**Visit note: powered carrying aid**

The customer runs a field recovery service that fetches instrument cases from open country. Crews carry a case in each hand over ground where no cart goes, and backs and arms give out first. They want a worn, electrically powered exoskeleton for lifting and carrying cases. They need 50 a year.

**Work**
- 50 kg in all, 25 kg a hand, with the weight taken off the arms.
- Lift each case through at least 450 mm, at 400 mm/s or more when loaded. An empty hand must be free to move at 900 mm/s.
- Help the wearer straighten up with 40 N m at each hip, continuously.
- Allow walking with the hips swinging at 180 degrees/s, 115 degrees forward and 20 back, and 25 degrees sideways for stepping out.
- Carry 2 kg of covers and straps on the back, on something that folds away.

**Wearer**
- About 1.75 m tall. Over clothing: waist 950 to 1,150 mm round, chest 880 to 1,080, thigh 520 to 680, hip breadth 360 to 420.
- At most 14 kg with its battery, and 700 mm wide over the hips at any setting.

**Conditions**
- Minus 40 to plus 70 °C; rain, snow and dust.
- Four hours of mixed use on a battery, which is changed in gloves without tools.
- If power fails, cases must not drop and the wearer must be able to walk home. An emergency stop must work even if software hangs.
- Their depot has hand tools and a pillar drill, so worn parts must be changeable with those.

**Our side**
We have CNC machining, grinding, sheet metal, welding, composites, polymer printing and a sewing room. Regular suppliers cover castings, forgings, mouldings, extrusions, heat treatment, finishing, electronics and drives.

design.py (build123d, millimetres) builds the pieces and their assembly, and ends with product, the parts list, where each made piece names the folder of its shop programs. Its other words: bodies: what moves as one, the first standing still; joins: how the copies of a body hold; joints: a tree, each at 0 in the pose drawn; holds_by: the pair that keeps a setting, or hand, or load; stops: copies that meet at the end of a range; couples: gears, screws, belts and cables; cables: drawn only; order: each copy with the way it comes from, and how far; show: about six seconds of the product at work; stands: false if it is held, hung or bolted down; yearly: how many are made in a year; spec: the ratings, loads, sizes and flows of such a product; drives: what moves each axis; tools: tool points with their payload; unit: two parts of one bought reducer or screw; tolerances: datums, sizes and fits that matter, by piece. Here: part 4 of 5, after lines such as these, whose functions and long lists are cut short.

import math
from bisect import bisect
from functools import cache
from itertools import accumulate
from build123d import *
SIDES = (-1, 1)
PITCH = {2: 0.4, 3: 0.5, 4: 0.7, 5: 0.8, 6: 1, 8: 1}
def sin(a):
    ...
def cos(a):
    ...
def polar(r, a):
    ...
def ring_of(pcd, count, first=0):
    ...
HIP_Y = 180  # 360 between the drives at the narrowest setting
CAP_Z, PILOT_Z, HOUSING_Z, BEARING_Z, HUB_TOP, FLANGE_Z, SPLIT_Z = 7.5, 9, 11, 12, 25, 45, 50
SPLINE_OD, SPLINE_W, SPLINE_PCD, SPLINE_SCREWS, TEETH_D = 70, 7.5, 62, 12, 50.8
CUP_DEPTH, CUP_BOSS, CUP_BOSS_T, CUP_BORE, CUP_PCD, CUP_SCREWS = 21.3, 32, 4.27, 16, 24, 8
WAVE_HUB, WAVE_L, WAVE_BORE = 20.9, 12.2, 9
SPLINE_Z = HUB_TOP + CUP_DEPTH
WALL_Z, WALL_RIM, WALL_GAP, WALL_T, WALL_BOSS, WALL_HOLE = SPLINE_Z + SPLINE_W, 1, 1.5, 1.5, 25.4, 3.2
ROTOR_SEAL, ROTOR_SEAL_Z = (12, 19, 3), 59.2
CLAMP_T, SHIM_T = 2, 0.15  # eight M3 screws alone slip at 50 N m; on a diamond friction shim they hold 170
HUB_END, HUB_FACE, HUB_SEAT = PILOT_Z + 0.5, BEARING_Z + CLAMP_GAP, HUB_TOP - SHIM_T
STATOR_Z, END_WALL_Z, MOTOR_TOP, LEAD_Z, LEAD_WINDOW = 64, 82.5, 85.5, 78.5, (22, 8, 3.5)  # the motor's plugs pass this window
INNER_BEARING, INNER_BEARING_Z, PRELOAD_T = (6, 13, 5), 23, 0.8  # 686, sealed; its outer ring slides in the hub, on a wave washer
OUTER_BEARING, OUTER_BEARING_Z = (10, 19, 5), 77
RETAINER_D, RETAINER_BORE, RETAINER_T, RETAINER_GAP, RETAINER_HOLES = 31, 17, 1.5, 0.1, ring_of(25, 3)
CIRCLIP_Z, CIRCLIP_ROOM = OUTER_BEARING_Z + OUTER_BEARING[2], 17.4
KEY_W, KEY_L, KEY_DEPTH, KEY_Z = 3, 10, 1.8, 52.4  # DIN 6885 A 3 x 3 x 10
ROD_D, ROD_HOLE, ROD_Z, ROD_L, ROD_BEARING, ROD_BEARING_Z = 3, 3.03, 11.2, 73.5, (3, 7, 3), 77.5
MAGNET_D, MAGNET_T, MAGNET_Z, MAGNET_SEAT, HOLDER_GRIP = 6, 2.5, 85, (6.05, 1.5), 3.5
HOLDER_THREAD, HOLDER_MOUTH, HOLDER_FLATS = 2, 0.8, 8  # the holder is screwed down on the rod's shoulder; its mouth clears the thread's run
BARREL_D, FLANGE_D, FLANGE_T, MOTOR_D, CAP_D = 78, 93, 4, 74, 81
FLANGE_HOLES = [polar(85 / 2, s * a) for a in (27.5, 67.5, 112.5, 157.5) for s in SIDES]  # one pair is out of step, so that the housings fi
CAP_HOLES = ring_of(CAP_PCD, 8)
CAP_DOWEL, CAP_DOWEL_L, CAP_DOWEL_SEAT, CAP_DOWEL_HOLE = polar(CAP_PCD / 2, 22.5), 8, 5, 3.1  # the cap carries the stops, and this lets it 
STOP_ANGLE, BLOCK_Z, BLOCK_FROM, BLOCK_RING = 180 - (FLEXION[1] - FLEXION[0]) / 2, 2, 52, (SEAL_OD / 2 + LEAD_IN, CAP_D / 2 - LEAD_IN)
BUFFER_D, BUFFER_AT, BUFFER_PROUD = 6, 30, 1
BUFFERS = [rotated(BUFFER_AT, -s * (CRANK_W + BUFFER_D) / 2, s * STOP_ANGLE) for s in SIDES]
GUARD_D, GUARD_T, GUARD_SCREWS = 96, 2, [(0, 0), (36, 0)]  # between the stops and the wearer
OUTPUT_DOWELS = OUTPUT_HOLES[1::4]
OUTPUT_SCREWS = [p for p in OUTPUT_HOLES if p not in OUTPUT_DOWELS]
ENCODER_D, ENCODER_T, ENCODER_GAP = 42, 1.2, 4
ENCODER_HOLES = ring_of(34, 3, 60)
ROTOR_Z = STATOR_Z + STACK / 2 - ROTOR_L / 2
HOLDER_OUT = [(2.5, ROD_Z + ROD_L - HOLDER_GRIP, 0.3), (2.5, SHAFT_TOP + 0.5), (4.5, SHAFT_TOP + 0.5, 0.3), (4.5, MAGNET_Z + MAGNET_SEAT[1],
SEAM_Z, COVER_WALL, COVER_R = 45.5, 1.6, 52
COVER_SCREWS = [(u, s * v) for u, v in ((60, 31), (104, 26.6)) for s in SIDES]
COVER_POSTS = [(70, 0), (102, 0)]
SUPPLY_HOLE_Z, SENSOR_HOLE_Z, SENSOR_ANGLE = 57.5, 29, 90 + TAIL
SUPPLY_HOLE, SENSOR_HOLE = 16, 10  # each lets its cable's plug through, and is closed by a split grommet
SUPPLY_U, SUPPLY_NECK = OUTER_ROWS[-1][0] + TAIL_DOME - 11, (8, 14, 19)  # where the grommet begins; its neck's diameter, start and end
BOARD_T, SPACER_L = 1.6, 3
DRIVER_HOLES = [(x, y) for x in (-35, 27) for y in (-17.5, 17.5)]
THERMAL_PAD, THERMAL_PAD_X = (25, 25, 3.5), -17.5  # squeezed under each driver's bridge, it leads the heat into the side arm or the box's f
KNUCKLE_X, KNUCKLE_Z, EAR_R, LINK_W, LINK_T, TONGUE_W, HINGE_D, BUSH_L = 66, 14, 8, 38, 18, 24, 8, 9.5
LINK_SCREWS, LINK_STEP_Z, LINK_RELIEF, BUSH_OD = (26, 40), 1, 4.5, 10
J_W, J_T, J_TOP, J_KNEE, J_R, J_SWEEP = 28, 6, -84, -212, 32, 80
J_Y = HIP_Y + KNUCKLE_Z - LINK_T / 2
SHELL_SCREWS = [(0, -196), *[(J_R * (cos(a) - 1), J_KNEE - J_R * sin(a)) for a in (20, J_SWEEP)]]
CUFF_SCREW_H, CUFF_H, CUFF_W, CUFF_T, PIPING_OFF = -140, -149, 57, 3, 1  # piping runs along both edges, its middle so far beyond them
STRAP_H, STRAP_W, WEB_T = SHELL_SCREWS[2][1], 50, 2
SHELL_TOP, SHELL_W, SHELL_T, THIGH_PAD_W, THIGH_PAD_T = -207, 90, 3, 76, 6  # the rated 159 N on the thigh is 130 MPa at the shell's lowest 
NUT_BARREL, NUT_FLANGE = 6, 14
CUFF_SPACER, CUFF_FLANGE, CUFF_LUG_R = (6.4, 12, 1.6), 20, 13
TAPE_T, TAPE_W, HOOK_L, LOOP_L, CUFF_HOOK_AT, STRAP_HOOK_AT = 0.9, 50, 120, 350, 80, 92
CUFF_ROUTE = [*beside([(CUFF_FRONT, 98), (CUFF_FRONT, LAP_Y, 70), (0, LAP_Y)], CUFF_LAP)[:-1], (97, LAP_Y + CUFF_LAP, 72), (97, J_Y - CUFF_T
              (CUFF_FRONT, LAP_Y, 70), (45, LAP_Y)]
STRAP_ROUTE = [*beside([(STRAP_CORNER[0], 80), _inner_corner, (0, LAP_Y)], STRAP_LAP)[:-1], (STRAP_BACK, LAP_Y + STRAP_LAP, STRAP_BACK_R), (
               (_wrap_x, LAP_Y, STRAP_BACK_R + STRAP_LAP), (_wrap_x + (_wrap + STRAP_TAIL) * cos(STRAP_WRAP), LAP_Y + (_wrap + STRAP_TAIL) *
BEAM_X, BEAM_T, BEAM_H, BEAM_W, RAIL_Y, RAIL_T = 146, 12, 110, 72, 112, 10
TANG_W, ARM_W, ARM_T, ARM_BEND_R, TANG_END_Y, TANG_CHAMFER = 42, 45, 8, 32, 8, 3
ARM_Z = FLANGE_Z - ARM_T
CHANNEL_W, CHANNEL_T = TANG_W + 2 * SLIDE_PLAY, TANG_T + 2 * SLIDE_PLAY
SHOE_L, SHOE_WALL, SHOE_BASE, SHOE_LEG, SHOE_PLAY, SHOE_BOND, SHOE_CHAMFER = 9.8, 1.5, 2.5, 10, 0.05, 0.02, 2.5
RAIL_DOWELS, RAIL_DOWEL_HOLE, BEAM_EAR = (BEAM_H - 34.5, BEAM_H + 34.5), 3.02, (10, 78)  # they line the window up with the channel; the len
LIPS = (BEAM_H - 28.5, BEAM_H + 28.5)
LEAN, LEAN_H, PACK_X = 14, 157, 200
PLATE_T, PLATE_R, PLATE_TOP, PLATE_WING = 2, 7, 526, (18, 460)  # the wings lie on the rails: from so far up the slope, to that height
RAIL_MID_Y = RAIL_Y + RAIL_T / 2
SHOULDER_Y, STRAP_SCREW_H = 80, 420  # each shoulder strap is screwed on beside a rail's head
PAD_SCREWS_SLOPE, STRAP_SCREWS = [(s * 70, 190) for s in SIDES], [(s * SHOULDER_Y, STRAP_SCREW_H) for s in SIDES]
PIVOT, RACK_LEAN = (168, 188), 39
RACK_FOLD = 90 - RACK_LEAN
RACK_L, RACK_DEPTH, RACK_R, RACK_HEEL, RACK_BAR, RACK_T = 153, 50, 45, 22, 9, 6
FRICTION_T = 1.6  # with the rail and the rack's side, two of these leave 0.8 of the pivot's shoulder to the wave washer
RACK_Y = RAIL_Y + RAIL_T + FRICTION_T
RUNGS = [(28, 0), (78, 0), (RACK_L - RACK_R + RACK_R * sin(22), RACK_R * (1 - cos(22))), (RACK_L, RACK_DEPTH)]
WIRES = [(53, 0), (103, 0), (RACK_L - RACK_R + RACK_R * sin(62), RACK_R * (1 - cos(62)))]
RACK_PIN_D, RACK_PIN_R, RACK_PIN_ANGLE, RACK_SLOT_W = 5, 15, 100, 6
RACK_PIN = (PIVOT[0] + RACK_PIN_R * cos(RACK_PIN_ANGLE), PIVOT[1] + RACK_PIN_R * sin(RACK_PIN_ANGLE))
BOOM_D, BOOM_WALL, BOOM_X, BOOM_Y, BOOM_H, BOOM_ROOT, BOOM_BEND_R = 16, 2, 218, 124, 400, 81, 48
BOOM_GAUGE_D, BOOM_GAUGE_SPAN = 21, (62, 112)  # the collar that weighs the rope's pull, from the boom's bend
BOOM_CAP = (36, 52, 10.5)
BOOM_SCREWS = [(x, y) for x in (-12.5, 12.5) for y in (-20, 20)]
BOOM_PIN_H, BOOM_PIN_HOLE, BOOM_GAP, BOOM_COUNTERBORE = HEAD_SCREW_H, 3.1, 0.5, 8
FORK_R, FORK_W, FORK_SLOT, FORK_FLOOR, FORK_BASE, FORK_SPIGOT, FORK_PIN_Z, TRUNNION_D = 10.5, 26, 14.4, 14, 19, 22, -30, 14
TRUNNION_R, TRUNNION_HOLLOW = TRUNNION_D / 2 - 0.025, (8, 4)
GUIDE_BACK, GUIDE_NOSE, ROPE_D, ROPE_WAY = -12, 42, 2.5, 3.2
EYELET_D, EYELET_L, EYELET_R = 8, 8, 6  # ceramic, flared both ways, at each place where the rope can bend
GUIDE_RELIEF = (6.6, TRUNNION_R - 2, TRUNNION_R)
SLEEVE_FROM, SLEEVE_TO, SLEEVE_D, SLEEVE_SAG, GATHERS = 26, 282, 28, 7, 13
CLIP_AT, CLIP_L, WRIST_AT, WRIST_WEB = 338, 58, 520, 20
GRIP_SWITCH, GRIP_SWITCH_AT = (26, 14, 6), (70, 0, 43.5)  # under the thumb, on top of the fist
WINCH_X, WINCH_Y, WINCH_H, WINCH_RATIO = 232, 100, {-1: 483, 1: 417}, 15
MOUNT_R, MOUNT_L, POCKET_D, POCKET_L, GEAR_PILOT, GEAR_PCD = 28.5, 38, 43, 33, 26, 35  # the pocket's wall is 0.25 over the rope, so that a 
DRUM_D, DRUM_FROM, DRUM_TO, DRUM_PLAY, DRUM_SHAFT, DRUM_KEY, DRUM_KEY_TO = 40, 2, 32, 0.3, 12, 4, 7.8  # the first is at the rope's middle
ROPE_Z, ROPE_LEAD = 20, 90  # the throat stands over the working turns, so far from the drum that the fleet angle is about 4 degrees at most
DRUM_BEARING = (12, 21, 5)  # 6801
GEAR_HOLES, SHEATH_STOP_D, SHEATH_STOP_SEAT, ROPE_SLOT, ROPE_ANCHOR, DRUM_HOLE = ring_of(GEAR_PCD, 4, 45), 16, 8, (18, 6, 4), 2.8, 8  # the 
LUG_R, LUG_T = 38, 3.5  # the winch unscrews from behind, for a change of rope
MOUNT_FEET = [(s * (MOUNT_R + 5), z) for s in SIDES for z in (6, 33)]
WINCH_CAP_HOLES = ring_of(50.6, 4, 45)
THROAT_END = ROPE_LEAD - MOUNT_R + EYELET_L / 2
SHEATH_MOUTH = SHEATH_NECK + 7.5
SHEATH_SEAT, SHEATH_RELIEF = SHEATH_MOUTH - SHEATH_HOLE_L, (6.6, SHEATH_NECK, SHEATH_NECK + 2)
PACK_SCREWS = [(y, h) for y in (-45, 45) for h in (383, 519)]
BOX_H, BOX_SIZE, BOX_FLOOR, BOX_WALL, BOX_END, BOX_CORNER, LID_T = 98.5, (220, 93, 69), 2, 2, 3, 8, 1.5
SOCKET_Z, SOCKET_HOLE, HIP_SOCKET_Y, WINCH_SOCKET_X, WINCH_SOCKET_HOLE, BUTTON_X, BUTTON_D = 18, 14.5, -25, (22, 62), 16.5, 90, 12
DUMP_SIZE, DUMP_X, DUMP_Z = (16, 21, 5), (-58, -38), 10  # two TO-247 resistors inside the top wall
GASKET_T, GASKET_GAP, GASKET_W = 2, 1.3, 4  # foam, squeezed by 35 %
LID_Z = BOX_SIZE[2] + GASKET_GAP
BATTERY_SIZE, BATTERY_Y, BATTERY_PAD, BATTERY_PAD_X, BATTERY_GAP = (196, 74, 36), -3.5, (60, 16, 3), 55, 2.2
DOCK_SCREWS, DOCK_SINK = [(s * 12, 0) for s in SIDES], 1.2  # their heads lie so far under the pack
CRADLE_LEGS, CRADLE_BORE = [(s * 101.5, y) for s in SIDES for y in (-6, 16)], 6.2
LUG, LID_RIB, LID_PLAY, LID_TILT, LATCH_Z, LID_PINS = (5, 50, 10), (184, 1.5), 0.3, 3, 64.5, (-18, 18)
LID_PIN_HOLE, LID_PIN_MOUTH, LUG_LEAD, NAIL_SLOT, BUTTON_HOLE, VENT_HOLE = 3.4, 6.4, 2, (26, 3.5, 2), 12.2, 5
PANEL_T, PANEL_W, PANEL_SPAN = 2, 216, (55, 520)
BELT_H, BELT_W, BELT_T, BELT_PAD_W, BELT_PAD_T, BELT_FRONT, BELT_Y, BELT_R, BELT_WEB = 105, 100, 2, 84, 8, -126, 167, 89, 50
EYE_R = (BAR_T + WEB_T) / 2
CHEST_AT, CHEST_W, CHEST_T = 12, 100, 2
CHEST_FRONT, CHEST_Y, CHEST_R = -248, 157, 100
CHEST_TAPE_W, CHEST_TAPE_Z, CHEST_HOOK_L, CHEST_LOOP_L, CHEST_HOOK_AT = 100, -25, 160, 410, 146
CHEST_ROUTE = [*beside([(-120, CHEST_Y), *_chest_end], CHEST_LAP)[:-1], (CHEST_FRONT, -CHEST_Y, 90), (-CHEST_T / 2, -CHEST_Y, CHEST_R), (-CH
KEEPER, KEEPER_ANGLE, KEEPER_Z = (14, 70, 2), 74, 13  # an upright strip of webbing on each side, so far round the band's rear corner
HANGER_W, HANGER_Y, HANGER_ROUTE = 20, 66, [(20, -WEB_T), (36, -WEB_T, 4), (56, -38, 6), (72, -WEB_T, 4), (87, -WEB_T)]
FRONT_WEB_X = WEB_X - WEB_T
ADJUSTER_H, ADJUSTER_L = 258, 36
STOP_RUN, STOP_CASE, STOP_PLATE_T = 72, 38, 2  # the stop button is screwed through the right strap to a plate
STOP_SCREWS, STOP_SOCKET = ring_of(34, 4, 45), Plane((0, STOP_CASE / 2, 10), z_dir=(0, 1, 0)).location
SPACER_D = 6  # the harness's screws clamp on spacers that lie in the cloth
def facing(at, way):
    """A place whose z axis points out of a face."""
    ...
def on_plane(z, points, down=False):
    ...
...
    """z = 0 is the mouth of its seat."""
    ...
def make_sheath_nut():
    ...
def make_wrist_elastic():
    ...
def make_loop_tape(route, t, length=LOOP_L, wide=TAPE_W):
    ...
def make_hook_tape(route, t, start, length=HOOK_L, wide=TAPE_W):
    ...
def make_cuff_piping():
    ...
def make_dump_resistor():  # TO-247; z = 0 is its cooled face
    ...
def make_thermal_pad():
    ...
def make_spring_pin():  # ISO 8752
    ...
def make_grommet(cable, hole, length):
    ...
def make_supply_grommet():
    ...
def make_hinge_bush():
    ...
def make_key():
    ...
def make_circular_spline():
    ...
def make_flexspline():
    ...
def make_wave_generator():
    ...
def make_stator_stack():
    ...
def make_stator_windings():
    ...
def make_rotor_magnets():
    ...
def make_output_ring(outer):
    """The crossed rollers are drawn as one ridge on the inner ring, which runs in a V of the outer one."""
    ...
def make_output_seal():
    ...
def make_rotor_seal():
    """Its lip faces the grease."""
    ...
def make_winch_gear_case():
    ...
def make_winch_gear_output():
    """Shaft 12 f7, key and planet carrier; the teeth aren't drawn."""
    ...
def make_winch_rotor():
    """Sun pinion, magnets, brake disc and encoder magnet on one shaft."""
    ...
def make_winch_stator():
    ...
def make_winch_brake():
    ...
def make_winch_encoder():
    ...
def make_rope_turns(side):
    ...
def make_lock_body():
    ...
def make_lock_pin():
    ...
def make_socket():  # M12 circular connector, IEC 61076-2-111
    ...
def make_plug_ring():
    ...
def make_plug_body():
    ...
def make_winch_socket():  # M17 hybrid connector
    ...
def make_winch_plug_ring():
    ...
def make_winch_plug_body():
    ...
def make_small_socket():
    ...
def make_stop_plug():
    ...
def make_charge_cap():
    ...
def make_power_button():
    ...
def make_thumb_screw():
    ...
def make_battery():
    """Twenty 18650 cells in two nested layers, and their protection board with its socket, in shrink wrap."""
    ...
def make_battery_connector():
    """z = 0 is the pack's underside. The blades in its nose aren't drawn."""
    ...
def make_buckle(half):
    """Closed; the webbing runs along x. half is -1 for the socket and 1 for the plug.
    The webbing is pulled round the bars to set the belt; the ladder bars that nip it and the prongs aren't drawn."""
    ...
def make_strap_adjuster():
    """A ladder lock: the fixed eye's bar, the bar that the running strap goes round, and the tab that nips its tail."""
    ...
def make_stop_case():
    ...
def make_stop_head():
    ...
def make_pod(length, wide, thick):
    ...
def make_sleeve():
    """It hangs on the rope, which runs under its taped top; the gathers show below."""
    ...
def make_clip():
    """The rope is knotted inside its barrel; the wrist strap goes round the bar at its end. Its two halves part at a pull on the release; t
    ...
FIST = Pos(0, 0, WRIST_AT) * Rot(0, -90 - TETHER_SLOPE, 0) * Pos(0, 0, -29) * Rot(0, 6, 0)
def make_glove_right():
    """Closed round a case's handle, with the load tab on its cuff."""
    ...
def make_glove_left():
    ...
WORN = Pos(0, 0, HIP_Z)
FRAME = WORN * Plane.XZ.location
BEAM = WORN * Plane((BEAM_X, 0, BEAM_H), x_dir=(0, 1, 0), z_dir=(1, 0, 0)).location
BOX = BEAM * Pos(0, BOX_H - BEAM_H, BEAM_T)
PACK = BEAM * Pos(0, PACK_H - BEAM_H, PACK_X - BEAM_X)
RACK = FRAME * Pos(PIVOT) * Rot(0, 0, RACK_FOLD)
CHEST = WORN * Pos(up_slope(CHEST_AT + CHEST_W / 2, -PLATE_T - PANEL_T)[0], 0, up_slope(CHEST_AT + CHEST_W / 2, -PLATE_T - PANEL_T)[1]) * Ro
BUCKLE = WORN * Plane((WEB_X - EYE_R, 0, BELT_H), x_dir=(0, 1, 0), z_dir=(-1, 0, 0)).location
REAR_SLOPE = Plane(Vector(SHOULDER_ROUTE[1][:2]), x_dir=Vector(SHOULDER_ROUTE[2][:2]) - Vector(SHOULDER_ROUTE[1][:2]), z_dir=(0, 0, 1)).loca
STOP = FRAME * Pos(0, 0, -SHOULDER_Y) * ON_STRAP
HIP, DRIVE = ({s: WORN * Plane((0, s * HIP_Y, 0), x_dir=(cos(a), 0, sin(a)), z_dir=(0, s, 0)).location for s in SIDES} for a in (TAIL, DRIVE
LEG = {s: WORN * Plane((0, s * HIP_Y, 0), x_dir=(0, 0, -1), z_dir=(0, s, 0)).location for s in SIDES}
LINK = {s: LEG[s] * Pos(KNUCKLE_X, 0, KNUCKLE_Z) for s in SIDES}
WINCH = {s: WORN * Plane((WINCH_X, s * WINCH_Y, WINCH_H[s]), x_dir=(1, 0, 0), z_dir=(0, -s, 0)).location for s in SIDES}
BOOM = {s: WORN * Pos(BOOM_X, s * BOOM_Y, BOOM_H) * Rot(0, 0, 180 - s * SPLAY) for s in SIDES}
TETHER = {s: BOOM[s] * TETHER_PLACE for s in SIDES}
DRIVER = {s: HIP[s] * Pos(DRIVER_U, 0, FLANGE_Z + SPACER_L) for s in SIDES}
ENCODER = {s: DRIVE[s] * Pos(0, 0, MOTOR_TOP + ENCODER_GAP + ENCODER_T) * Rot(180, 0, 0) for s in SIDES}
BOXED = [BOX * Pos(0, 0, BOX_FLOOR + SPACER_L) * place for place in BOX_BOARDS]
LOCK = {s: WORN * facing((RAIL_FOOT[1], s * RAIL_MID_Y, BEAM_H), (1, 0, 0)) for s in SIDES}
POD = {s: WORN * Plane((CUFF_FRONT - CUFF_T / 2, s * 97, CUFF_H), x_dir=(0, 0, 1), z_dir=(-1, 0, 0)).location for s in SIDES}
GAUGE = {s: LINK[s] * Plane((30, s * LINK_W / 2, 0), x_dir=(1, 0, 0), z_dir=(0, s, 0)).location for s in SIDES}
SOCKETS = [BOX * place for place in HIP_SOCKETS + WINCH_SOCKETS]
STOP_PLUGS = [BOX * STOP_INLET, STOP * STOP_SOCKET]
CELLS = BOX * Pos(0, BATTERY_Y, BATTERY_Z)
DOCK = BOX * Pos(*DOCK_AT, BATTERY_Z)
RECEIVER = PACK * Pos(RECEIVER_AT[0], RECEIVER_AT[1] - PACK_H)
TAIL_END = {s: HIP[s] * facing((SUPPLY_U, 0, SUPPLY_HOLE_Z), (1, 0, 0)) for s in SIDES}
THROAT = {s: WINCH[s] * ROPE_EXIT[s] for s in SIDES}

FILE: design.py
SHEATH_ENDS = {s: [THROAT[s] * Pos(0, 0, SHEATH_MOUTH), TETHER[s] * Location((0, 0, GUIDE_BACK), (180, 0, 0))] for s in SIDES}
KEEPERS = [CHEST * Plane((x - CHEST_T / 2 - CHEST_R, s * (y + CHEST_Y - CHEST_R), KEEPER_Z), x_dir=(-y, s * x, 0), z_dir=(x, s * y, 0)).location * Rot(0, 0, -s * LEAN)
           for s in SIDES for x, y in [polar(CHEST_R + CHEST_T / 2, KEEPER_ANGLE)]]


def side(s, x, y, h):
    """A place on one side of the wearer, facing outward."""
    return WORN * Plane((x, s * y, h), x_dir=(1, 0, 0), z_dir=(0, s, 0)).location


def plate_at(s, y, t):
    """For a flat piece sketched in (x, h), t thick, whose inner face is y from the middle."""
    return FRAME * Pos(0, 0, y if s < 0 else -y - t)


def turned_over(s, h):
    return WORN * Pos(0, 0, h) * Rot(180 * (s < 0), 0, 0)


def pairs(places, piece, *local):
    """Copies of a piece at local places on both sides."""
    return [places[s] * place * piece for s in SIDES for place in local or [Pos()]]


def lift(z):
    return Pos(0, 0, z)


HIP_BOARD_HOLES = [DRIVER[s] * Pos(q) for s in SIDES for q in DRIVER_HOLES]
HARNESS_SCREWS = [FRAME * place for place in on_back(BELT_SCREWS + STRAP_SCREWS, off=PLATE_T + PANEL_T + BELT_T) + on_back(leaning=PAD_SCREWS_SLOPE, off=PLATE_T + PANEL_T)]
CUFF_GRIP = SHELL_T + CUFF_SPACER[2]

if __name__ == "__main__":
    assembly = Compound(children=[
        BEAM * make_waist_beam(),  # Waist beam-1
        FRAME * lift(RAIL_Y) * make_rail_left(),  # Rail left-1
        FRAME * lift(-RAIL_Y) * make_rail_right(),  # Rail right-1
        *[side(s, BEAM_X + BEAM_T / 2, RAIL_Y + RAIL_T - 16, h) * make_dowel(3, 16) for s in SIDES for h in RAIL_DOWELS],  # Rail dowel
        *[BEAM * Plane((s * RAIL_MID_Y, k * (TANG_W / 2 + SHOE_PLAY), CHANNEL_T / 2), x_dir=(1, 0, 0), z_dir=(0, -k, 0)).location * shoe for shoe in [make_slide_shoe()] for s in SIDES for k in SIDES],  # Slide shoe
        *[side(s, BEAM_X + BEAM_T / 2, RAIL_Y + RAIL_T, h) * make_ring(5.3, 12.5, 1) for s in SIDES for h in LIPS],  # Rail washer
        *[side(s, BEAM_X + BEAM_T / 2, RAIL_Y + RAIL_T + 1, h) * make_button_screw(5, 20) for s in SIDES for h in LIPS],  # Rail screw
        *[WORN * Plane((x, 0, h), x_dir=(0, 1, 0), z_dir=(sin(LEAN), 0, cos(LEAN))).location * bar for bar in [make_cross_bar()] for x, h in CROSS_BAR_SCREWS],  # Cross bar
        *[side(s, x, RAIL_Y + RAIL_T, h) * make_sunk_screw(4, 20) for s in SIDES for x, h in CROSS_BAR_SCREWS],  # Cross bar screw
        FRAME * make_back_plate(),  # Back plate-1
        *[FRAME * place * Rot(180, 0, 0) * make_clinch_nut() for place in on_back(STRAP_SCREWS, PAD_SCREWS_SLOPE)],  # Clinch nut
        *[FRAME * place * make_clinch_nut() for place in on_back(WINCH_FEET, off=PLATE_T)],  # Winch foot nut
        *[FRAME * place * make_button_screw(4, 10) for place in on_back(BEAM_PLATE_SCREWS + RAIL_SCREWS_TOP, RAIL_SCREWS_SLOPE, PLATE_T)],  # Plate screw
        FRAME * lift(HIP_Y) * make_side_arm_left(),  # Side arm left-1
        FRAME * lift(-HIP_Y) * make_side_arm_right(),  # Side arm right-1
        *[BEAM * place * make_button_screw(4, 20) for place in TRAVEL_SCREWS],  # Travel screw
        *pairs(LOCK, make_lock_body()),  # Width lock body
        *pairs(LOCK, make_lock_pin()),  # Width lock pin
        *pairs(DRIVE, make_gear_housing()),  # Gear housing
        *pairs(DRIVE, make_output_ring(True), lift(BEARING_Z)),  # Output bearing outer ring
        *pairs(DRIVE, make_output_ring(False), lift(BEARING_Z)),  # Output bearing inner ring
        *pairs(DRIVE, make_bearing_cap()),  # Bearing cap
        *pairs(DRIVE, make_dowel(3, CAP_DOWEL_L), Pos(*CAP_DOWEL, HOUSING_Z + CAP_DOWEL_SEAT - CAP_DOWEL_L)),  # Cap dowel
        *pairs(DRIVE, make_output_seal(), lift(CAP_Z)),  # Output seal
        *pairs(DRIVE, make_sunk_screw(3, 10), *on_plane(CAP_Z, CAP_HOLES, down=True)),  # Bearing cap screw
        *pairs(DRIVE, make_ring(0, BUFFER_D, CAP_Z - BLOCK_Z), *on_plane(BLOCK_Z, BUFFERS)),  # Hip stop buffer
        *pairs(LEG, make_output_hub()),  # Output hub
        *pairs(LEG, make_dowel(4, 16), *on_plane(HUB_FACE - 8, OUTPUT_DOWELS)),  # Output dowel
        *pairs(LEG, make_preload_washer(), lift(INNER_BEARING_Z - PRELOAD_T)),  # Preload washer
        *pairs(LEG, make_friction_shim(), lift(HUB_SEAT)),  # Friction shim
        *pairs(LEG, make_flexspline(), lift(SPLINE_Z)),  # Flexspline
        *pairs(LEG, make_clamp_ring(), lift(HUB_TOP + CUP_BOSS_T)),  # Clamp ring
        *pairs(LEG, make_cap_screw(3, 12), *on_plane(HUB_TOP + CUP_BOSS_T + CLAMP_T, ring_of(CUP_PCD, CUP_SCREWS))),  # Flexspline screw
        *pairs(DRIVE, make_circular_spline(), lift(SPLINE_Z)),  # Circular spline
        *pairs(DRIVE, make_grease_wall()),  # Grease wall
        *pairs(DRIVE, make_rotor_seal(), lift(ROTOR_SEAL_Z)),  # Rotor seal
        *pairs(DRIVE, make_cap_screw(3, 14), *on_plane(WALL_Z + WALL_RIM, ring_of(SPLINE_PCD, SPLINE_SCREWS))),  # Spline screw
        *pairs(DRIVE, make_wave_generator(), lift(SPLINE_Z)),  # Wave generator
        *pairs(DRIVE, make_rotor_shaft()),  # Rotor shaft
        *pairs(DRIVE, make_key(), Plane((0, WAVE_BORE / 2 - KEY_DEPTH, KEY_Z), x_dir=(0, 0, 1), z_dir=(0, 1, 0)).location),  # Rotor key
        *pairs(DRIVE, make_e_clip(7, 14, 0.9), lift(SPLINE_Z - 0.9)),  # Rotor clip
        *pairs(DRIVE, make_inner_ring(INNER_BEARING), lift(INNER_BEARING_Z)),  # Hub bearing inner ring
        *pairs(DRIVE, make_outer_ring(INNER_BEARING), lift(INNER_BEARING_Z)),  # Hub bearing outer ring
        *pairs(DRIVE, make_inner_ring(OUTER_BEARING), lift(OUTER_BEARING_Z)),  # Motor bearing inner ring
        *pairs(DRIVE, make_outer_ring(OUTER_BEARING), lift(OUTER_BEARING_Z)),  # Motor bearing outer ring
        *pairs(DRIVE, make_bearing_retainer(), lift(OUTER_BEARING_Z - RETAINER_T)),  # Bearing retainer
        *pairs(DRIVE, make_pan_screw(2, 6), *on_plane(OUTER_BEARING_Z - RETAINER_T, RETAINER_HOLES, down=True)),  # Retainer screw
        *pairs(DRIVE, make_circlip(), lift(CIRCLIP_Z)),  # Rotor circlip
        *pairs(DRIVE, make_rotor_magnets(), lift(ROTOR_Z)),  # Hip motor rotor
        *pairs(DRIVE, make_stator_stack(), lift(STATOR_Z)),  # Hip motor stator
        *pairs(DRIVE, make_stator_windings(), lift(STATOR_Z)),  # Hip motor windings
        *pairs(DRIVE, make_motor_housing()),  # Motor housing
        *pairs(DRIVE, make_cap_screw(3, 16), *on_plane(SPLIT_Z + FLANGE_T, FLANGE_HOLES)),  # Flange screw
        *pairs(LEG, make_encoder_rod(), lift(ROD_Z)),  # Encoder rod
        *pairs(DRIVE, make_inner_ring(ROD_BEARING), lift(ROD_BEARING_Z)),  # Rod bearing inner ring
        *pairs(DRIVE, make_outer_ring(ROD_BEARING), lift(ROD_BEARING_Z)),  # Rod bearing outer ring
        *pairs(LEG, make_magnet_holder()),  # Magnet holder
        *pairs(LEG, make_joint_magnet(), lift(MAGNET_Z)),  # Joint magnet
        *pairs(ENCODER, make_encoder_board()),  # Encoder board
        *pairs(DRIVE, make_ring(2.2, 4, ENCODER_GAP), *on_plane(MOTOR_TOP, ENCODER_HOLES)),  # Encoder spacer
        *pairs(DRIVE, make_pan_screw(2, 8), *on_plane(MOTOR_TOP + ENCODER_GAP + ENCODER_T, ENCODER_HOLES)),  # Encoder screw
        *[place * driver for driver in [make_driver_board()] for place in [*DRIVER.values(), *BOXED[1:]]],  # Driver board
        *[place * Pos(THERMAL_PAD_X, 0, -SPACER_L) * make_thermal_pad() for place in [*DRIVER.values(), *BOXED[1:]]],  # Thermal pad
        BOXED[0] * make_main_board(),  # Main board-1
        *[place * lift(-SPACER_L) * make_ring(3.2, 6, SPACER_L) for place in HIP_BOARD_HOLES],  # Board spacer
        *[place * lift(BOARD_T) * make_cap_screw(3, 8) for place in HIP_BOARD_HOLES],  # Board screw
        *[BOX * Pos(q) * make_standoff() for q in BOX_BOARD_HOLES + CRADLE_LEGS],  # Standoff
        *[BOX * place * make_cap_screw(3, 6) for place in on_plane(BOX_FLOOR + SPACER_L + BOARD_T, BOX_BOARD_HOLES)],  # Box board screw
        *pairs(HIP, make_outer_cover(), lift(SEAM_Z)),  # Outer cover
        *pairs(HIP, make_inner_cover(), lift(SEAM_Z) * Rot(180, 0, 0)),  # Inner cover
        *pairs(HIP, make_insert(), *on_plane(SEAM_Z, COVER_SCREWS, down=True)),  # Cover insert
        *pairs(HIP, make_cap_screw(3, 8), *on_plane(SEAM_Z - 4, COVER_SCREWS, down=True)),  # Cover screw
        *pairs(HIP, make_cap_screw(3, 8), *on_plane(ARM_Z - 3, COVER_POSTS, down=True)),  # Post screw
        *[HIP[s] * lift(SEAM_Z) * place * tab for tab in [make_seam_tab()] for s in SIDES for place in tab_seats(s)],  # Seam tab
        *[LEG[s] * facing((*polar(COVER_R - 4, -2 * s * SENSOR_ANGLE), SENSOR_HOLE_Z), (*polar(1, -2 * s * SENSOR_ANGLE), 0)) * make_ring(0, SENSOR_HOLE - 0.1, 4) for s in SIDES],  # Vent
        *pairs(TAIL_END, make_supply_grommet()),  # Supply grommet
        *pairs(TAIL_END, make_ring(SUPPLY_NECK[0] - 0.3, SUPPLY_NECK[0] + 2, 3), lift(SUPPLY_NECK[1] + 1)),  # Supply clamp
        *[LEG[s] * facing((COVER_R - 5, 0, SENSOR_HOLE_Z), (1, 0, 0)) * make_grommet(3, SENSOR_HOLE, 7) for s in SIDES],  # Sensor grommet
        *pairs(LEG, make_crank()),  # Crank
        *pairs(LEG, make_sunk_screw(4, 20), *on_plane(0, OUTPUT_SCREWS, down=True)),  # Crank screw
        *pairs(LEG, make_hip_guard()),  # Hip guard
        *pairs(LEG, make_sunk_screw(3, 8), *on_plane(-GUARD_T, GUARD_SCREWS, down=True)),  # Guard screw
        *pairs(LINK, make_upper_link()),  # Upper link
        *pairs(LINK, make_hinge_bush(), *[facing((0, s * TONGUE_W / 2, 0), (0, s, 0)) for s in SIDES]),  # Hinge bush
        *[LINK[s] * facing((0, s * LINK_W / 2, 0), (0, -s, 0)) * pin for pin in [make_hinge_pin()] for s in SIDES],  # Hinge pin
        *[LINK[s] * Plane((0, -s * (LINK_W / 2 + 0.05), 0), x_dir=(0, 0, -1), z_dir=(0, -s, 0)).location * make_e_clip(6, 12, 0.7) for s in SIDES],  # Hinge clip
        *[plate_at(s, J_Y, J_T) * link for link in [make_lower_link()] for s in SIDES],  # Lower link
        *pairs(LINK, make_button_screw(5, 12), *on_plane(-LINK_T / 2, [(x, 0) for x in LINK_SCREWS], down=True)),  # Link screw
        *pairs(GAUGE, make_pod(18, 9, 2)),  # Strain gauge
        WORN * lift(SHELL_TOP - SHELL_W / 2) * make_thigh_shell_left(),  # Thigh shell left-1
        WORN * lift(SHELL_TOP - SHELL_W / 2) * make_thigh_shell_right(),  # Thigh shell right-1
        *[turned_over(s, CUFF_H) * cuff for cuff in [make_upper_cuff()] for s in SIDES],  # Upper cuff
        *[turned_over(s, STRAP_H) * cuff for cuff in [make_lower_cuff()] for s in SIDES],  # Lower cuff
        *[turned_over(s, STRAP_H) * pad for pad in [make_thigh_pad()] for s in SIDES],  # Thigh pad
        *[turned_over(s, CUFF_H) * lift(k * (CUFF_W / 2 + PIPING_OFF)) * cord for cord in [make_cuff_piping()] for s in SIDES for k in SIDES],  # Cuff piping
        *[turned_over(s, CUFF_H) * tape for tape in [make_hook_tape(CUFF_ROUTE, CUFF_T, CUFF_HOOK_AT)] for s in SIDES],  # Hook tape
        *[turned_over(s, CUFF_H) * tape for tape in [make_loop_tape(CUFF_ROUTE, CUFF_T)] for s in SIDES],  # Loop tape
        *[turned_over(s, STRAP_H) * tape for tape in [make_hook_tape(STRAP_ROUTE, WEB_T, STRAP_HOOK_AT)] for s in SIDES],  # Lower hook tape
        *[turned_over(s, STRAP_H) * tape for tape in [make_loop_tape(STRAP_ROUTE, WEB_T)] for s in SIDES],  # Lower loop tape
        *[side(s, x, J_Y + J_T, h) * make_button_screw(4, 12) for s in SIDES for x, h in SHELL_SCREWS[1:]],  # Cuff screw
        *[side(s, x, J_Y - CUFF_GRIP, h) * make_ring(*CUFF_SPACER) for s in SIDES for x, h in SHELL_SCREWS[1:]],  # Cuff spacer
        *[side(s, x, J_Y - CUFF_GRIP, h) * make_sleeve_nut(CUFF_GRIP, CUFF_FLANGE) for s in SIDES for x, h in SHELL_SCREWS[1:]],  # Cuff nut
        *[side(s, 0, J_Y + J_T, SHELL_SCREWS[0][1]) * make_button_screw(4, 10) for s in SIDES],  # Shell screw
        *[side(s, 0, J_Y + J_T, CUFF_SCREW_H) * make_button_screw(4, 10) for s in SIDES],  # Upper cuff screw
        *[side(s, 0, J_Y - grip, h) * make_sleeve_nut(grip, NUT_FLANGE) for s in SIDES for h, grip in ((SHELL_SCREWS[0][1], SHELL_T), (CUFF_SCREW_H, CUFF_T))],  # Shell nut
        *pairs(POD, make_pod(38, 26, 9)),  # Thigh sensor
        *[plate_at(s, RACK_Y, RACK_T) * Pos(PIVOT) * Rot(0, 0, RACK_FOLD) * loop for loop in [make_rack_side()] for s in SIDES],  # Rack side
        *[RACK * Pos(q) * rung for rung in [make_rung()] for q in RUNGS],  # Rung

        *[RACK * Pos(q) * rung for rung in [make_thin_rung()] for q in WIRES],  # Thin rung
        *[RACK * facing((*q, -s * (RACK_Y + RACK_T)), (0, 0, -s)) * make_button_screw(4, 16) for s in SIDES for q in RUNGS],  # Rung screw
        *[side(s, PIVOT[0], RAIL_Y, PIVOT[1]) * make_shoulder_screw() for s in SIDES],  # Rack pivot
        *[side(s, PIVOT[0], RAIL_Y - 1.6, PIVOT[1]) * make_ring(6.4, 12, 1.6) for s in SIDES],  # Pivot washer
        *[side(s, PIVOT[0], RAIL_Y - 1.6, PIVOT[1]) * Rot(180, 0, 0) * make_lock_nut() for s in SIDES],  # Pivot nut
        *[side(s, PIVOT[0], y, PIVOT[1]) * make_ring(6.4, 12, FRICTION_T) for s in SIDES for y in (RACK_Y - FRICTION_T, RACK_Y + RACK_T)],  # Friction washer
        *[side(s, PIVOT[0], RACK_Y + RACK_T + FRICTION_T, PIVOT[1]) * make_ring(6.4, 12, 0.5) for s in SIDES],  # Wave washer
        *[side(s, RACK_PIN[0], RAIL_Y, RACK_PIN[1]) * make_dowel(RACK_PIN_D, 16) for s in SIDES],  # Rack stop pin
        *pairs(BOOM, make_boom()),  # Boom
        *pairs(BOOM, make_ring(BOOM_D + 0.2, BOOM_GAUGE_D, BOOM_GAUGE_SPAN[1] - BOOM_GAUGE_SPAN[0]), BOOM_GAUGE_PLACE),  # Boom gauge
        *[side(s, BOOM_X, RAIL_Y, BOOM_PIN_H) * make_dowel(3, 8) for s in SIDES],  # Boom pin
        *[side(s, BOOM_X, BOOM_Y + BOOM_GAP, BOOM_PIN_H) * cap for cap in [make_boom_cap()] for s in SIDES],  # Boom cap
        *[side(s, BOOM_X + x, BOOM_Y + BOOM_GAP + BOOM_CAP[2] - 4, BOOM_PIN_H + y) * make_cap_screw(4, 16) for s in SIDES for x, y in BOOM_SCREWS],  # Boom screw
        *pairs(BOOM, make_tip_fork(), FORK_PLACE),  # Tip fork
        *pairs(BOOM, make_spring_pin(), FORK_PLACE * facing((0, 0, FORK_PIN_Z), (0, 1, 0))),  # Fork pin
        *pairs(TETHER, make_trunnion(), Rot(90, 0, 0)),  # Trunnion
        *pairs(TETHER, make_rope_guide()),  # Rope guide
        *pairs(TETHER, make_eyelet(), lift(GUIDE_NOSE - EYELET_L)),  # Guide eyelet
        *pairs(TETHER, make_sleeve()),  # Tether sleeve
        *pairs(TETHER, make_ring(17.6, 20.4, 4.8), lift(SLEEVE_FROM + 4)),  # Sleeve tie
        *pairs(TETHER, make_clip(), lift(CLIP_AT)),  # Tether clip
        *pairs(TETHER, make_wrist_strap(), Rot(90, 0, 0)),  # Wrist strap
        *pairs(TETHER, make_wrist_elastic(), Pos(EYE_R + WEB_T / 2, 0, CLIP_AT + CLIP_L)),  # Wrist elastic
        TETHER[-1] * make_glove_left(),  # Glove left-1
        TETHER[1] * make_glove_right(),  # Glove right-1
        *pairs(TETHER, make_pod(*GRIP_SWITCH), FIST * Pos(GRIP_SWITCH_AT)),  # Grip switch
        *pairs(WINCH, make_winch_mount()),  # Winch mount
        *pairs(WINCH, make_winch_gear_case()),  # Winch gear case
        *pairs(WINCH, make_winch_gear_output()),  # Winch gear output
        *pairs(WINCH, make_winch_stator()),  # Winch motor stator
        *pairs(WINCH, make_winch_rotor()),  # Winch motor rotor
        *pairs(WINCH, make_winch_brake()),  # Winch brake
        *pairs(WINCH, make_winch_encoder()),  # Winch encoder
        *pairs(WINCH, make_sunk_screw(3, 10), *on_plane(POCKET_L, GEAR_HOLES, down=True)),  # Winch gear screw
        WINCH[-1] * make_drum_left(),  # Drum left-1
        WINCH[1] * make_drum_right(),  # Drum right-1
        WINCH[-1] * make_rope_turns(-1),  # Rope turns left-1
        WINCH[1] * make_rope_turns(1),  # Rope turns right-1
        *pairs(WINCH, make_inner_ring(DRUM_BEARING), lift(DRUM_FROM - 5)),  # Drum bearing inner ring
        *pairs(WINCH, make_outer_ring(DRUM_BEARING), lift(DRUM_FROM - 5)),  # Drum bearing outer ring
        *pairs(WINCH, make_winch_cap()),  # Winch cap
        *pairs(WINCH, make_cap_screw(3, 8), *on_plane(-3, WINCH_CAP_HOLES, down=True)),  # Winch cap screw
        *pairs(THROAT, make_sheath_stop()),  # Sheath stop
        *pairs(THROAT, make_eyelet(), lift(THROAT_END - EYELET_L)),  # Throat eyelet
        *[place * ferrule for ferrule in [make_sheath_ferrule()] for s in SIDES for place in SHEATH_ENDS[s]],  # Sheath ferrule
        *[place * nut for nut in [make_sheath_nut()] for s in SIDES for place in SHEATH_ENDS[s]],  # Sheath nut
        *pairs(WINCH, make_button_screw(4, 8), *[facing((PACK_X - WINCH_X + LUG_T, y, z), (1, 0, 0)) for y, z in MOUNT_FEET]),  # Winch foot screw
        RECEIVER * make_pod(38, 26, 9),  # Grip receiver-1
        PACK * make_pack_cover(),  # Pack cover-1
        WORN * Pos(PACK_X, ROPE_Z - WINCH_Y, PLATE_TOP) * make_roof_seal_left(),  # Roof seal left-1
        WORN * Pos(PACK_X, WINCH_Y - ROPE_Z, PLATE_TOP) * make_roof_seal_right(),  # Roof seal right-1
        *[FRAME * place * make_insert() for place in on_back(PACK_SCREWS)],  # Pack insert
        *[FRAME * place * make_button_screw(3, 6) for place in on_back(PACK_SCREWS, off=PLATE_T)],  # Pack screw
        BOX * make_box(),  # Box-1
        *[BOX * place * make_button_screw(4, 12) for place in on_plane(BOX_FLOOR, BOX_SCREWS)],  # Box screw
        *[place * make_socket() for place in SOCKETS[:2]],  # Hip socket
        *[place * lift(-BOX_END) * make_panel_nut(14, 17, 3) for place in SOCKETS[:2]],  # Socket nut
        *[place * make_plug_ring() for place in SOCKETS[:2]],  # Plug ring
        *[place * make_plug_body() for place in SOCKETS[:2]],  # Plug body
        *[place * make_winch_socket() for place in SOCKETS[2:]],  # Winch socket
        *[place * lift(-BOX_WALL) * make_panel_nut(16, 19, 3) for place in SOCKETS[2:]],  # Winch socket nut
        *[place * make_winch_plug_ring() for place in SOCKETS[2:]],  # Winch plug ring
        *[place * make_winch_plug_body() for place in SOCKETS[2:]],  # Winch plug body
        BOX * STOP_INLET * make_small_socket(),  # Stop socket-1
        BOX * CHARGE_INLET * make_small_socket(),  # Charge socket-1
        *[BOX * place * lift(-BOX_WALL) * make_panel_nut(8, 10, 2) for place in (STOP_INLET, CHARGE_INLET)],  # Small socket nut
        *[place * make_stop_plug() for place in STOP_PLUGS],  # Stop plug
        BOX * CHARGE_INLET * make_charge_cap(),  # Charge cap-1
        *[BOX * place * lift(-BOX_WALL) * make_dump_resistor() for place in DUMP_SCREWS],  # Dump resistor
        *[BOX * place * make_sunk_screw(3, 10) for place in DUMP_SCREWS],  # Dump screw
        *[BOX * place * lift(-BOX_WALL - DUMP_SIZE[2]) * Rot(180, 0, 0) * make_nut() for place in DUMP_SCREWS],  # Dump nut
        BOX * BUTTON * make_power_button(),  # Power button-1
        BOX * BUTTON * lift(-BOX_WALL) * make_panel_nut(BUTTON_D, 14, 2),  # Button nut-1
        BOX * BOX_VENT * lift(-3) * make_ring(0, VENT_HOLE - 0.1, 3),  # Box vent-1
        BOX * make_battery_cradle(),  # Battery cradle-1
        *[BOX * place * make_cap_screw(3, 6) for place in on_plane(BOX_FLOOR + 2 * SPACER_L, CRADLE_LEGS)],  # Cradle screw
        DOCK * make_battery_connector(),  # Battery connector-1
        *[DOCK * place * make_sunk_screw(3, 6) for place in on_plane(-DOCK_SINK, DOCK_SCREWS)],  # Connector screw
        CELLS * make_battery(),  # Battery-1
        CELLS * Plane.YZ.location * make_battery_ribbon(),  # Battery ribbon-1
        *[BOX * Pos(s * BATTERY_PAD_X, BATTERY_Y, LID_Z - BATTERY_PAD[2]) * pad for pad in [make_battery_pad()] for s in SIDES],  # Battery pad
        BOX * lift(LID_Z) * make_lid(),  # Lid-1
        BOX * lift(LID_Z - GASKET_T) * make_lid_gasket(),  # Lid gasket-1
        *[BOX * facing((-BOX_SIZE[0] / 2, y, LATCH_Z), (1, 0, 0)) * make_dowel(3, 6) for y in LID_PINS],  # Lid pin
        BOX * LATCH * make_ring(4.3, 9, 0.8),  # Lid washer-1
        BOX * LATCH * lift(0.8) * make_thumb_screw(),  # Lid thumb screw-1
        FRAME * make_back_panel(),  # Back panel-1
        FRAME * make_back_pad(),  # Back pad-1
        WORN * lift(BELT_H) * make_waist_belt(),  # Waist belt-1
        WORN * lift(BELT_H) * make_belt_pad(),  # Belt pad-1
        *[turned_over(s, BELT_H) * web for web in [make_belt_webbing()] for s in SIDES],  # Belt webbing
        BUCKLE * make_buckle(-1),  # Buckle socket-1
        BUCKLE * make_buckle(1),  # Buckle plug-1
        CHEST * make_chest_band(),  # Chest band-1
        CHEST * lift(CHEST_TAPE_Z) * make_hook_tape(CHEST_ROUTE, CHEST_T, CHEST_HOOK_AT, CHEST_HOOK_L, CHEST_TAPE_W),  # Chest hook tape-1
        CHEST * lift(CHEST_TAPE_Z) * make_loop_tape(CHEST_ROUTE, CHEST_T, CHEST_LOOP_L, CHEST_TAPE_W),  # Chest loop tape-1
        *[place * keeper for keeper in [make_band_keeper()] for place in KEEPERS],  # Band keeper
        *[FRAME * lift(-s * SHOULDER_Y) * strap for strap in [make_shoulder_strap()] for s in SIDES],  # Shoulder strap
        *[FRAME * lift(-s * SHOULDER_Y) * pad for pad in [make_shoulder_pad()] for s in SIDES],  # Shoulder pad
        *[FRAME * lift(-s * HANGER_Y) * REAR_SLOPE * loop for loop in [make_hanging_loop()] for s in SIDES],  # Hanging loop
        *[FRAME * lift(-s * SHOULDER_Y) * web for web in [make_shoulder_webbing()] for s in SIDES],  # Shoulder webbing
        *[FRAME * lift(-s * SHOULDER_Y) * web for web in [make_front_webbing()] for s in SIDES],  # Front webbing
        *[WORN * Plane((FRONT_WEB_X - EYE_R, s * SHOULDER_Y, ADJUSTER_H), x_dir=(0, 0, 1), z_dir=(-1, 0, 0)).location * buckle for buckle in [make_strap_adjuster()] for s in SIDES],  # Strap adjuster
        *[place * lift(-PANEL_T - BELT_T) * make_ring(4.3, SPACER_D, PANEL_T + BELT_T) for place in HARNESS_SCREWS[:6]],  # Belt spacer
        *[place * lift(-PANEL_T) * make_ring(4.3, SPACER_D, PANEL_T) for place in HARNESS_SCREWS[6:]],  # Panel spacer
        *[place * make_ring(4.3, 12, 1) for place in HARNESS_SCREWS],  # Harness washer
        *[place * lift(1) * make_button_screw(4, 16) for place in HARNESS_SCREWS[:4]],  # Belt screw
        *[place * lift(1) * make_button_screw(4, 10) for place in HARNESS_SCREWS[4:6]],  # Strap screw
        *[place * lift(1) * make_button_screw(4, 8) for place in HARNESS_SCREWS[6:]],  # Panel screw
        STOP * make_stop_case(),  # Stop button case-1
        STOP * make_stop_head(),  # Stop button head-1
        STOP * lift(-WEB_T - STOP_PLATE_T) * make_stop_plate(),  # Stop plate-1
        *[STOP * place * make_sunk_screw(3, 10) for place in on_plane(-WEB_T - STOP_PLATE_T, STOP_SCREWS, down=True)],  # Stop screw
    ])


# ======== The product
NAME = {-1: "left", 1: "right"}


def at(place, *point):
    return [round(v, 3) for v in (place * Pos(*point)).position]


def way(place, *direction):
    return [round(v, 5) for v in ((place * Pos(*direction)).position - place.position).normalized()]


def one(s, *pieces):
    """That side's copy of each piece."""
    return [f"{piece}-{1 + (s > 0)}" for piece in pieces]


def some(s, piece, count):
    """That side's copies of a piece of which each side has several."""
    return [f"{piece}-{k + 1 + count * (s > 0)}" for k in range(count)]


def run(piece, first, last):
    return [f"{piece}-{k}" for k in range(first, last + 1)]


def made(name, material, finish, **more):
    return {name: {"folder": name.lower().replace(" ", "_"), "material": material, "finish": finish, **more}}


def bought(name, material, finish, grams, *threads):
    return {"bought": name, "material": material, "finish": finish, "grams": grams, **({"threads": list(threads)} if threads else {})}


def thread(male, d, pitch, start, end):
    return {"male": male, "d": d, "pitch": pitch, "from": list(start), "to": list(end)}


HARD, ALLOY, BRIGHT, BLACK, CLOTH = "aluminium 7075-T6", "aluminium 6061-T6", "anodised aluminium", "#1e1f22 anodised", "black fabric"
GREY = "#6c6d70 anodised"
STRAIN_WAVE = "strain wave reducer, cup component set 20, 100 to 1, 40 N m"
HIP_MOTOR = "frameless torque motor 70 x 10, bore 40, with Hall sensors and thermistor, 36 V winding for 3,900 rpm, 0.75 N m"
CROSSED = "crossed roller bearing 40 x 65 x 10, split inner ring, 10.6 kN"
WINCH_DRIVE = "brushless planetary gearbox motor, sealed to IP65, 36 V winding for 8,600 rpm, 18.5 A, 15 to 1, 9.4 N m, with multi-turn absolute encoder, thermistor and spring-applied brake 0.8 N m"
PLUNGER, STOP_BUTTON = "index plunger M6, pin 4, travel 5, spring 4 to 12 N", "emergency stop button in a screw-on case with an M8 socket, 30 mm head, twist release, 2 NC"
SHEATH_END = "crimped end of a 6 mm PTFE-lined Bowden sheath, with union nut M8 x 1"
CABLE_PLUG, BELT_BUCKLE = "circular cable plug M12 L, 5 pins, 63 V 16 A", "side-release belt buckle for 50 mm webbing"
WINCH_PLUG = "circular hybrid cable plug M17, 3 power pins of 26 A and 12 signal pins, 63 V"
SMALL_SOCKET_THREADS, SMALL_PLUG_THREAD = (thread(True, 8, 0.5, (0, 0, -10), (0, 0, 0)), thread(False, 8, 1, (0, 0, 2), (0, 0, 8))), thread(True, 8, 1, (0, 0, 2.5), (0, 0, 8))
STANDARD = {
    "ISO7380 M5x20": ["Rail screw"], "ISO7380 M5x12": ["Link screw"], "ISO7380 M4x20": ["Travel screw"], "ISO7380 M4x16": ["Rung screw", "Belt screw"], "ISO7380 M4x12": ["Box screw"],
    "ISO7380 M4x10": ["Plate screw", "Upper cuff screw", "Strap screw"], "ISO7380 M4x8": ["Panel screw", "Winch foot screw"], "ISO7380 M3x6": ["Pack screw"],
    "ISO4762 M4x16": ["Boom screw"], "ISO4762 M3x16": ["Flange screw"], "ISO4762 M3x14": ["Spline screw"], "ISO4762 M3x12": ["Flexspline screw"],
    "ISO4762 M3x8": ["Board screw", "Cover screw", "Post screw", "Winch cap screw"], "ISO4762 M3x6": ["Box board screw", "Cradle screw"], "ISO7045 M2x8": ["Encoder screw"], "ISO7045 M2x6": ["Retainer screw"],
    "ISO10642 M4x20": ["Crank screw", "Cross bar screw"], "ISO10642 M3x10": ["Bearing cap screw", "Winch gear screw", "Dump screw", "Stop screw"], "ISO10642 M3x8": ["Guard screw"],
    "ISO10642 M3x6": ["Connector screw"], "ISO4032 M3": ["Dump nut"],
    "ISO7040 M5": ["Pivot nut"], "ISO7089 M6": ["Pivot washer", "Cuff spacer"], "NYLON M4": ["Lid washer"], "ISO2338 3x8": ["Boom pin", "Cap dowel"], "ISO2338 3x6": ["Lid pin"],
    "DIN6799 7": ["Rotor clip"], "DIN6799 6": ["Hinge clip"], "NYLON M6": ["Friction washer"], "DIN137 M6": ["Wave washer"], "INSERT M3x4": ["Cover insert", "Pack insert"], "CLINCH M4": ["Clinch nut", "Winch foot nut"],
    "STANDOFF M3x5": ["Standoff"], "BEARING 686": ["Hub bearing inner ring", "Hub bearing outer ring"], "BEARING 6800": ["Motor bearing inner ring", "Motor bearing outer ring"],
    "BEARING 6801": ["Drum bearing inner ring", "Drum bearing outer ring"], "BEARING 683": ["Rod bearing inner ring", "Rod bearing outer ring"], "MAGNET 6x2.5": ["Joint magnet"]}  # the magnet is magnetised across
PIECES = {
    **made("Waist beam", ALLOY, BLACK), **made("Rail left", HARD, BRIGHT), **made("Rail right", HARD, BRIGHT), **made("Back plate", ALLOY, BRIGHT),
    **made("Side arm left", HARD, BLACK), **made("Side arm right", HARD, BLACK),
    **made("Gear housing", HARD, BRIGHT), **made("Motor housing", HARD, BRIGHT), **made("Bearing cap", HARD, BRIGHT), **made("Output hub", HARD, BRIGHT),
    **made("Clamp ring", "stainless steel 303", "stainless steel"), **made("Rotor shaft", HARD, BRIGHT), **made("Encoder rod", "stainless steel 304", "stainless steel", threads=[thread(True, HOLDER_THREAD, PITCH[HOLDER_THREAD], (0, 0, ROD_L - HOLDER_GRIP + HOLDER_MOUTH), (0, 0, ROD_L))]),
    **made("Outer cover", "PA12", "#2b2c30 paint"), **made("Inner cover", "PA12", "#2b2c30 paint"),
    **made("Crank", HARD, BRIGHT), **made("Upper link", HARD, BRIGHT), **made("Lower link", HARD, BLACK), **made("Hinge pin", "stainless steel 420", "stainless steel"),
    **made("Thigh shell left", HARD, BLACK), **made("Thigh shell right", HARD, BLACK),
    **made("Rack side", ALLOY, GREY), **made("Rung", HARD, GREY), **made("Thin rung", HARD, GREY),
    **made("Boom", "alloy steel 42CrMo4", "#3a3a3e paint"), **made("Boom cap", HARD, BLACK), **made("Tip fork", HARD, BRIGHT),
    **made("Trunnion", "stainless steel 303", "stainless steel", threads=[thread(False, 8, 1, (0, -TRUNNION_R, 0), (0, TRUNNION_R, 0))]),
    **made("Rope guide", HARD, BRIGHT, threads=[thread(True, 8, 1, (0, 0, GUIDE_BACK), (0, 0, GUIDE_RELIEF[1]))]),
    **made("Winch mount", ALLOY, BRIGHT), **made("Winch cap", ALLOY, BRIGHT), **made("Drum left", ALLOY, BRIGHT), **made("Drum right", ALLOY, BRIGHT),
    **made("Sheath stop", HARD, BLACK, threads=[thread(True, 8, 1, (0, 0, SHEATH_RELIEF[2]), (0, 0, SHEATH_MOUTH))]), **made("Pack cover", "PA12", "#1c1c20 plastic"),
    **made("Box", ALLOY, "#6f7173 paint"), **made("Lid", ALLOY, "#8b8d8e paint"), **made("Battery cradle", "PA12", "black plastic"), **made("Battery pad", "foam", "black foam"),
    **made("Lid gasket", "foam", "grey foam"),
    **{name: entry for board in ("Main board", "Driver board", "Encoder board") for name, entry in made(board, "FR4", "green").items()},
    **{name: entry for cloth in ("Upper cuff", "Lower cuff", "Back panel", "Waist belt", "Belt webbing", "Chest band", "Shoulder strap", "Shoulder webbing", "Front webbing", "Wrist strap")
       for name, entry in made(cloth, "fabric", CLOTH).items()},
    **{name: entry for pad in ("Thigh pad", "Back pad", "Belt pad", "Shoulder pad") for name, entry in made(pad, "foam", "black foam").items()},
    **made("Cross bar", HARD, BRIGHT), **made("Magnet holder", HARD, BRIGHT, threads=[thread(False, HOLDER_THREAD, PITCH[HOLDER_THREAD], (0, 0, HOLDER_OUT[0][1] + HOLDER_MOUTH), (0, 0, MAGNET_Z))]), **made("Hip guard", "PA12", "black plastic"), **made("Seam tab", ALLOY, BRIGHT),
    **made("Stop plate", ALLOY, BLACK), **made("Band keeper", "fabric", CLOTH), **made("Battery ribbon", "fabric", CLOTH),
    **made("Grease wall", HARD, BRIGHT), **made("Bearing retainer", HARD, BRIGHT), **made("Slide shoe", "phosphor bronze", "bronze"),
    **made("Roof seal left", "foam", "black foam"), **made("Roof seal right", "foam", "black foam"), **made("Hanging loop", "fabric", CLOTH),
    **{piece: {"bought": name} for name, pieces in STANDARD.items() for piece in pieces},
    "Cuff screw": {"bought": "ISO7380 M4x12", "finish": "stainless steel"}, "Shell screw": {"bought": "ISO7380 M4x10", "finish": "stainless steel"},
    "Circular spline": bought(STRAIN_WAVE, "cast iron", "grey steel", 130), "Flexspline": bought(STRAIN_WAVE, "alloy steel", "bright steel", 56),
    "Wave generator": bought(STRAIN_WAVE, "bearing steel", "bright steel", 84),
    "Hip motor stator": bought(HIP_MOTOR, "laminated silicon steel", "steel", 89), "Hip motor windings": bought(HIP_MOTOR, "copper, potted", "copper", 103),
    "Hip motor rotor": bought(HIP_MOTOR, "steel ring with neodymium magnets", "nickel", 72),
    "Output bearing outer ring": bought(CROSSED, "bearing steel", "ground steel", 92.7), "Output bearing inner ring": bought(CROSSED, "bearing steel", "ground steel", 67.3),
    "Output seal": bought("lip seal 45 x 52 x 4, low-temperature NBR", "rubber NBR", "black rubber", 3),
    "Rotor seal": bought("lip seal without spring 12 x 19 x 3, low-temperature NBR", "rubber NBR", "black rubber", 0.6),
    "Rotor circlip": bought("shaft circlip DIN 471 10 x 1, groove 9.6 x 1.1", "phosphor bronze", "bronze", 0.48),  # bronze leaves the joint magnet's field alone
    "Hip stop buffer": bought("urethane roll 6 x 5.5, 90 Shore A", "TPU", "black rubber", 0.2),
    "Rail washer": bought("wide washer M5, 5.3 x 12.5 x 1, BS 4320 C", "stainless steel", "stainless steel", 0.8),  # its rim lies over a slide shoe's end
    "Rail dowel": bought("hardened dowel pin 3 m6 x 16, steel, ISO 8734", "hardened steel, 60 HRC", "ground steel", 0.89),
    "Output dowel": bought("hardened dowel pin 4 m6 x 16, steel, ISO 8734", "hardened steel, 60 HRC", "ground steel", 1.58),
    "Rack stop pin": bought("hardened dowel pin 5 m6 x 16, steel, ISO 8734", "hardened steel, 60 HRC", "ground steel", 2.47),
    "Preload washer": {**bought("wave spring washer for bearing 624, 12.6 x 10 x 0.2, 15 N", "spring steel", "bright steel", 0.072), "flexible": True},
    "Friction shim": bought("diamond-coated friction shim for a size 20 flexspline, friction 0.5", "spring steel", "nickel", 0.6),
    "Rotor key": bought("parallel key DIN6885 A 3 x 3 x 10, steel C45", "steel C45", "bright steel", 0.7),
    "Encoder spacer": bought("round spacer 2.2 x 4 x 4", "aluminium", "aluminium", 0.1), "Board spacer": bought("round spacer 3.2 x 6 x 3", "aluminium", "aluminium", 0.2),
    "Vent": bought("membrane vent plug 10, polyamide body", "PA6", "black plastic", 0.3), "Box vent": bought("membrane vent plug 5, polyamide body", "PA6", "black plastic", 0.1),
    "Supply grommet": bought("split flanged grommet 16 for a 6 mm cable", "silicone", "black rubber", 3.6), "Sensor grommet": bought("split grommet 10 for a 3 mm cable", "silicone", "black rubber", 0.5),
    "Supply clamp": bought("ear clamp 8, stainless steel, drawn tight", "stainless steel", "stainless steel", 0.7),
    "Hinge bush": bought("flanged composite bush 8 x 10 x 9.5, flange 15", "mild steel strip with sintered bronze and PTFE lining", "tin-plated steel", 2.75),
    **{piece: bought(f"flanged sleeve nut M4, 6 x {barrel}, flange {flange}", "stainless steel", "stainless steel", grams, thread(False, 4, 0.7, (0, 0, -1.2), (0, 0, barrel)))
       for piece, barrel, flange, grams in (("Shell nut", 2.6, NUT_FLANGE, 1.7), ("Cuff nut", 4.2, CUFF_FLANGE, 3.4))},
    "Belt spacer": bought("round spacer 4.3 x 6 x 4", "aluminium", "aluminium", 0.15), "Panel spacer": bought("round spacer 4.3 x 6 x 2", "aluminium", "aluminium", 0.07),
    "Strain gauge": bought("potted strain gauge bridge 350 ohm, 3.3 V", "silicone", "grey rubber", 0.5),
    "Thigh sensor": bought("inertial sensor with bridge amplifier, CAN, 3.3 V 0.2 W, potted, self-adhesive", "TPU", "black plastic", 12),
    "Boom gauge": bought("potted strain gauge collar for 16 mm tube, with amplifier, CAN, 3.3 V 0.1 W", "TPU", "black plastic", 10),
    "Grip switch": bought("wireless hold-to-run thumb switch with two keys, sealed, with its own cell", "TPU", "black plastic", 4),
    "Grip receiver": bought("radio receiver for two hold-to-run switches, CAN, 3.3 V 0.2 W, potted, self-adhesive", "TPU", "black plastic", 12),
    **dict.fromkeys(("Hook tape", "Lower hook tape"), bought(f"sew-on hook tape {TAPE_W} x {HOOK_L}, 8 N/cm2 in shear", "fabric", CLOTH, 2.1)),
    **dict.fromkeys(("Loop tape", "Lower loop tape"), bought(f"sew-on loop tape {TAPE_W} x {LOOP_L}", "fabric", CLOTH, 6)),
    "Chest hook tape": bought(f"sew-on hook tape {CHEST_TAPE_W} x {CHEST_HOOK_L}, 8 N/cm2 in shear", "fabric", CLOTH, 5.5),
    "Chest loop tape": bought(f"sew-on loop tape {CHEST_TAPE_W} x {CHEST_LOOP_L}", "fabric", CLOTH, 14), "Cuff piping": bought("sew-on piping, 3 mm", "fabric", CLOTH, 3),
    **dict.fromkeys(("Guide eyelet", "Throat eyelet"), bought("polished ceramic rope eyelet 3.2 x 8 x 8", "alumina ceramic", "white ceramic", 1.1)),
    "Sheath ferrule": bought(SHEATH_END, "stainless steel", "blackened steel", 1.9), "Sheath nut": bought(SHEATH_END, "stainless steel", "blackened steel", 2.3, thread(False, 8, 1, (0, 0, -4.5), (0, 0, 1))),
    "Wrist elastic": bought("woven elastic 20 x 45, 25 N when stretched to 90", "fabric", CLOTH, 0.8),
    "Width lock body": bought(PLUNGER, "zinc steel", "zinc steel", 3, thread(True, 6, 1, (0, 0, -11), (0, 0, 0))), "Width lock pin": bought(PLUNGER, "steel pin with a pa6 knob", "black", 3),
    "Rack pivot": bought("shoulder screw 6 x 20, M5, ISO 7379, 12.9", "alloy steel 12.9", "blackened steel", 8.2, thread(True, 5, 0.8, (0, 0, -2.4), (0, 0, -9.5))),
    "Fork pin": bought("slotted spring pin 3 x 16, ISO 8752", "spring steel", "blackened steel", 0.5),
    "Tether sleeve": bought("gathered padded rope sleeve 28 x 256", "fabric", CLOTH, 22), "Sleeve tie": bought("cable tie 4.8, drawn tight", "PA6", "black plastic", 0.4),
    "Tether clip": bought("quick-release rope clip for 20 mm webbing, 2 kN", "aluminium", BLACK, 12),
    "Glove left": bought("lifting glove with load tab, left", "fabric", CLOTH, 65), "Glove right": bought("lifting glove with load tab, right", "fabric", CLOTH, 65),
    "Winch gear case": bought(WINCH_DRIVE, "steel", "bright steel", 200, *[thread(False, 3, 0.5, (*q, MOUNT_L), (*q, MOUNT_L + 7)) for q in GEAR_HOLES]),
    "Winch gear output": bought(WINCH_DRIVE, "case-hardened steel", "bright steel", 160), "Winch motor stator": bought(WINCH_DRIVE, "laminated steel, copper and aluminium", BLACK, 230),
    "Winch motor rotor": bought(WINCH_DRIVE, "steel with neodymium magnets", "nickel", 115), "Winch brake": bought(WINCH_DRIVE, "mild steel S235", "zinc steel", 150),
    "Winch encoder": bought(WINCH_DRIVE, "PA6-GF30", "black plastic", 10),
    **{f"Rope turns {n}": bought("braided polyethylene rope 2.5 mm, 6 kN", "HDPE", "black rope", 3) for n in NAME.values()},
    "Hip socket": bought("circular panel socket M12 L, 5 pins, 63 V 16 A", "brass, nickel plated", "nickel", 14, thread(True, 14, 1, (0, 0, -12), (0, 0, 0)), thread(False, 12, 1, (0, 0, -1), (0, 0, 7))),
    "Socket nut": bought("thin panel nut M14 x 1", "brass, nickel plated", "nickel", 2.4, thread(False, 14, 1, (0, 0, -3), (0, 0, 0))),
    "Plug ring": bought(CABLE_PLUG, "brass, nickel plated", "nickel", 12, thread(True, 12, 1, (0, 0, 0), (0, 0, 7))), "Plug body": bought(CABLE_PLUG, "TPU", "black plastic", 7),
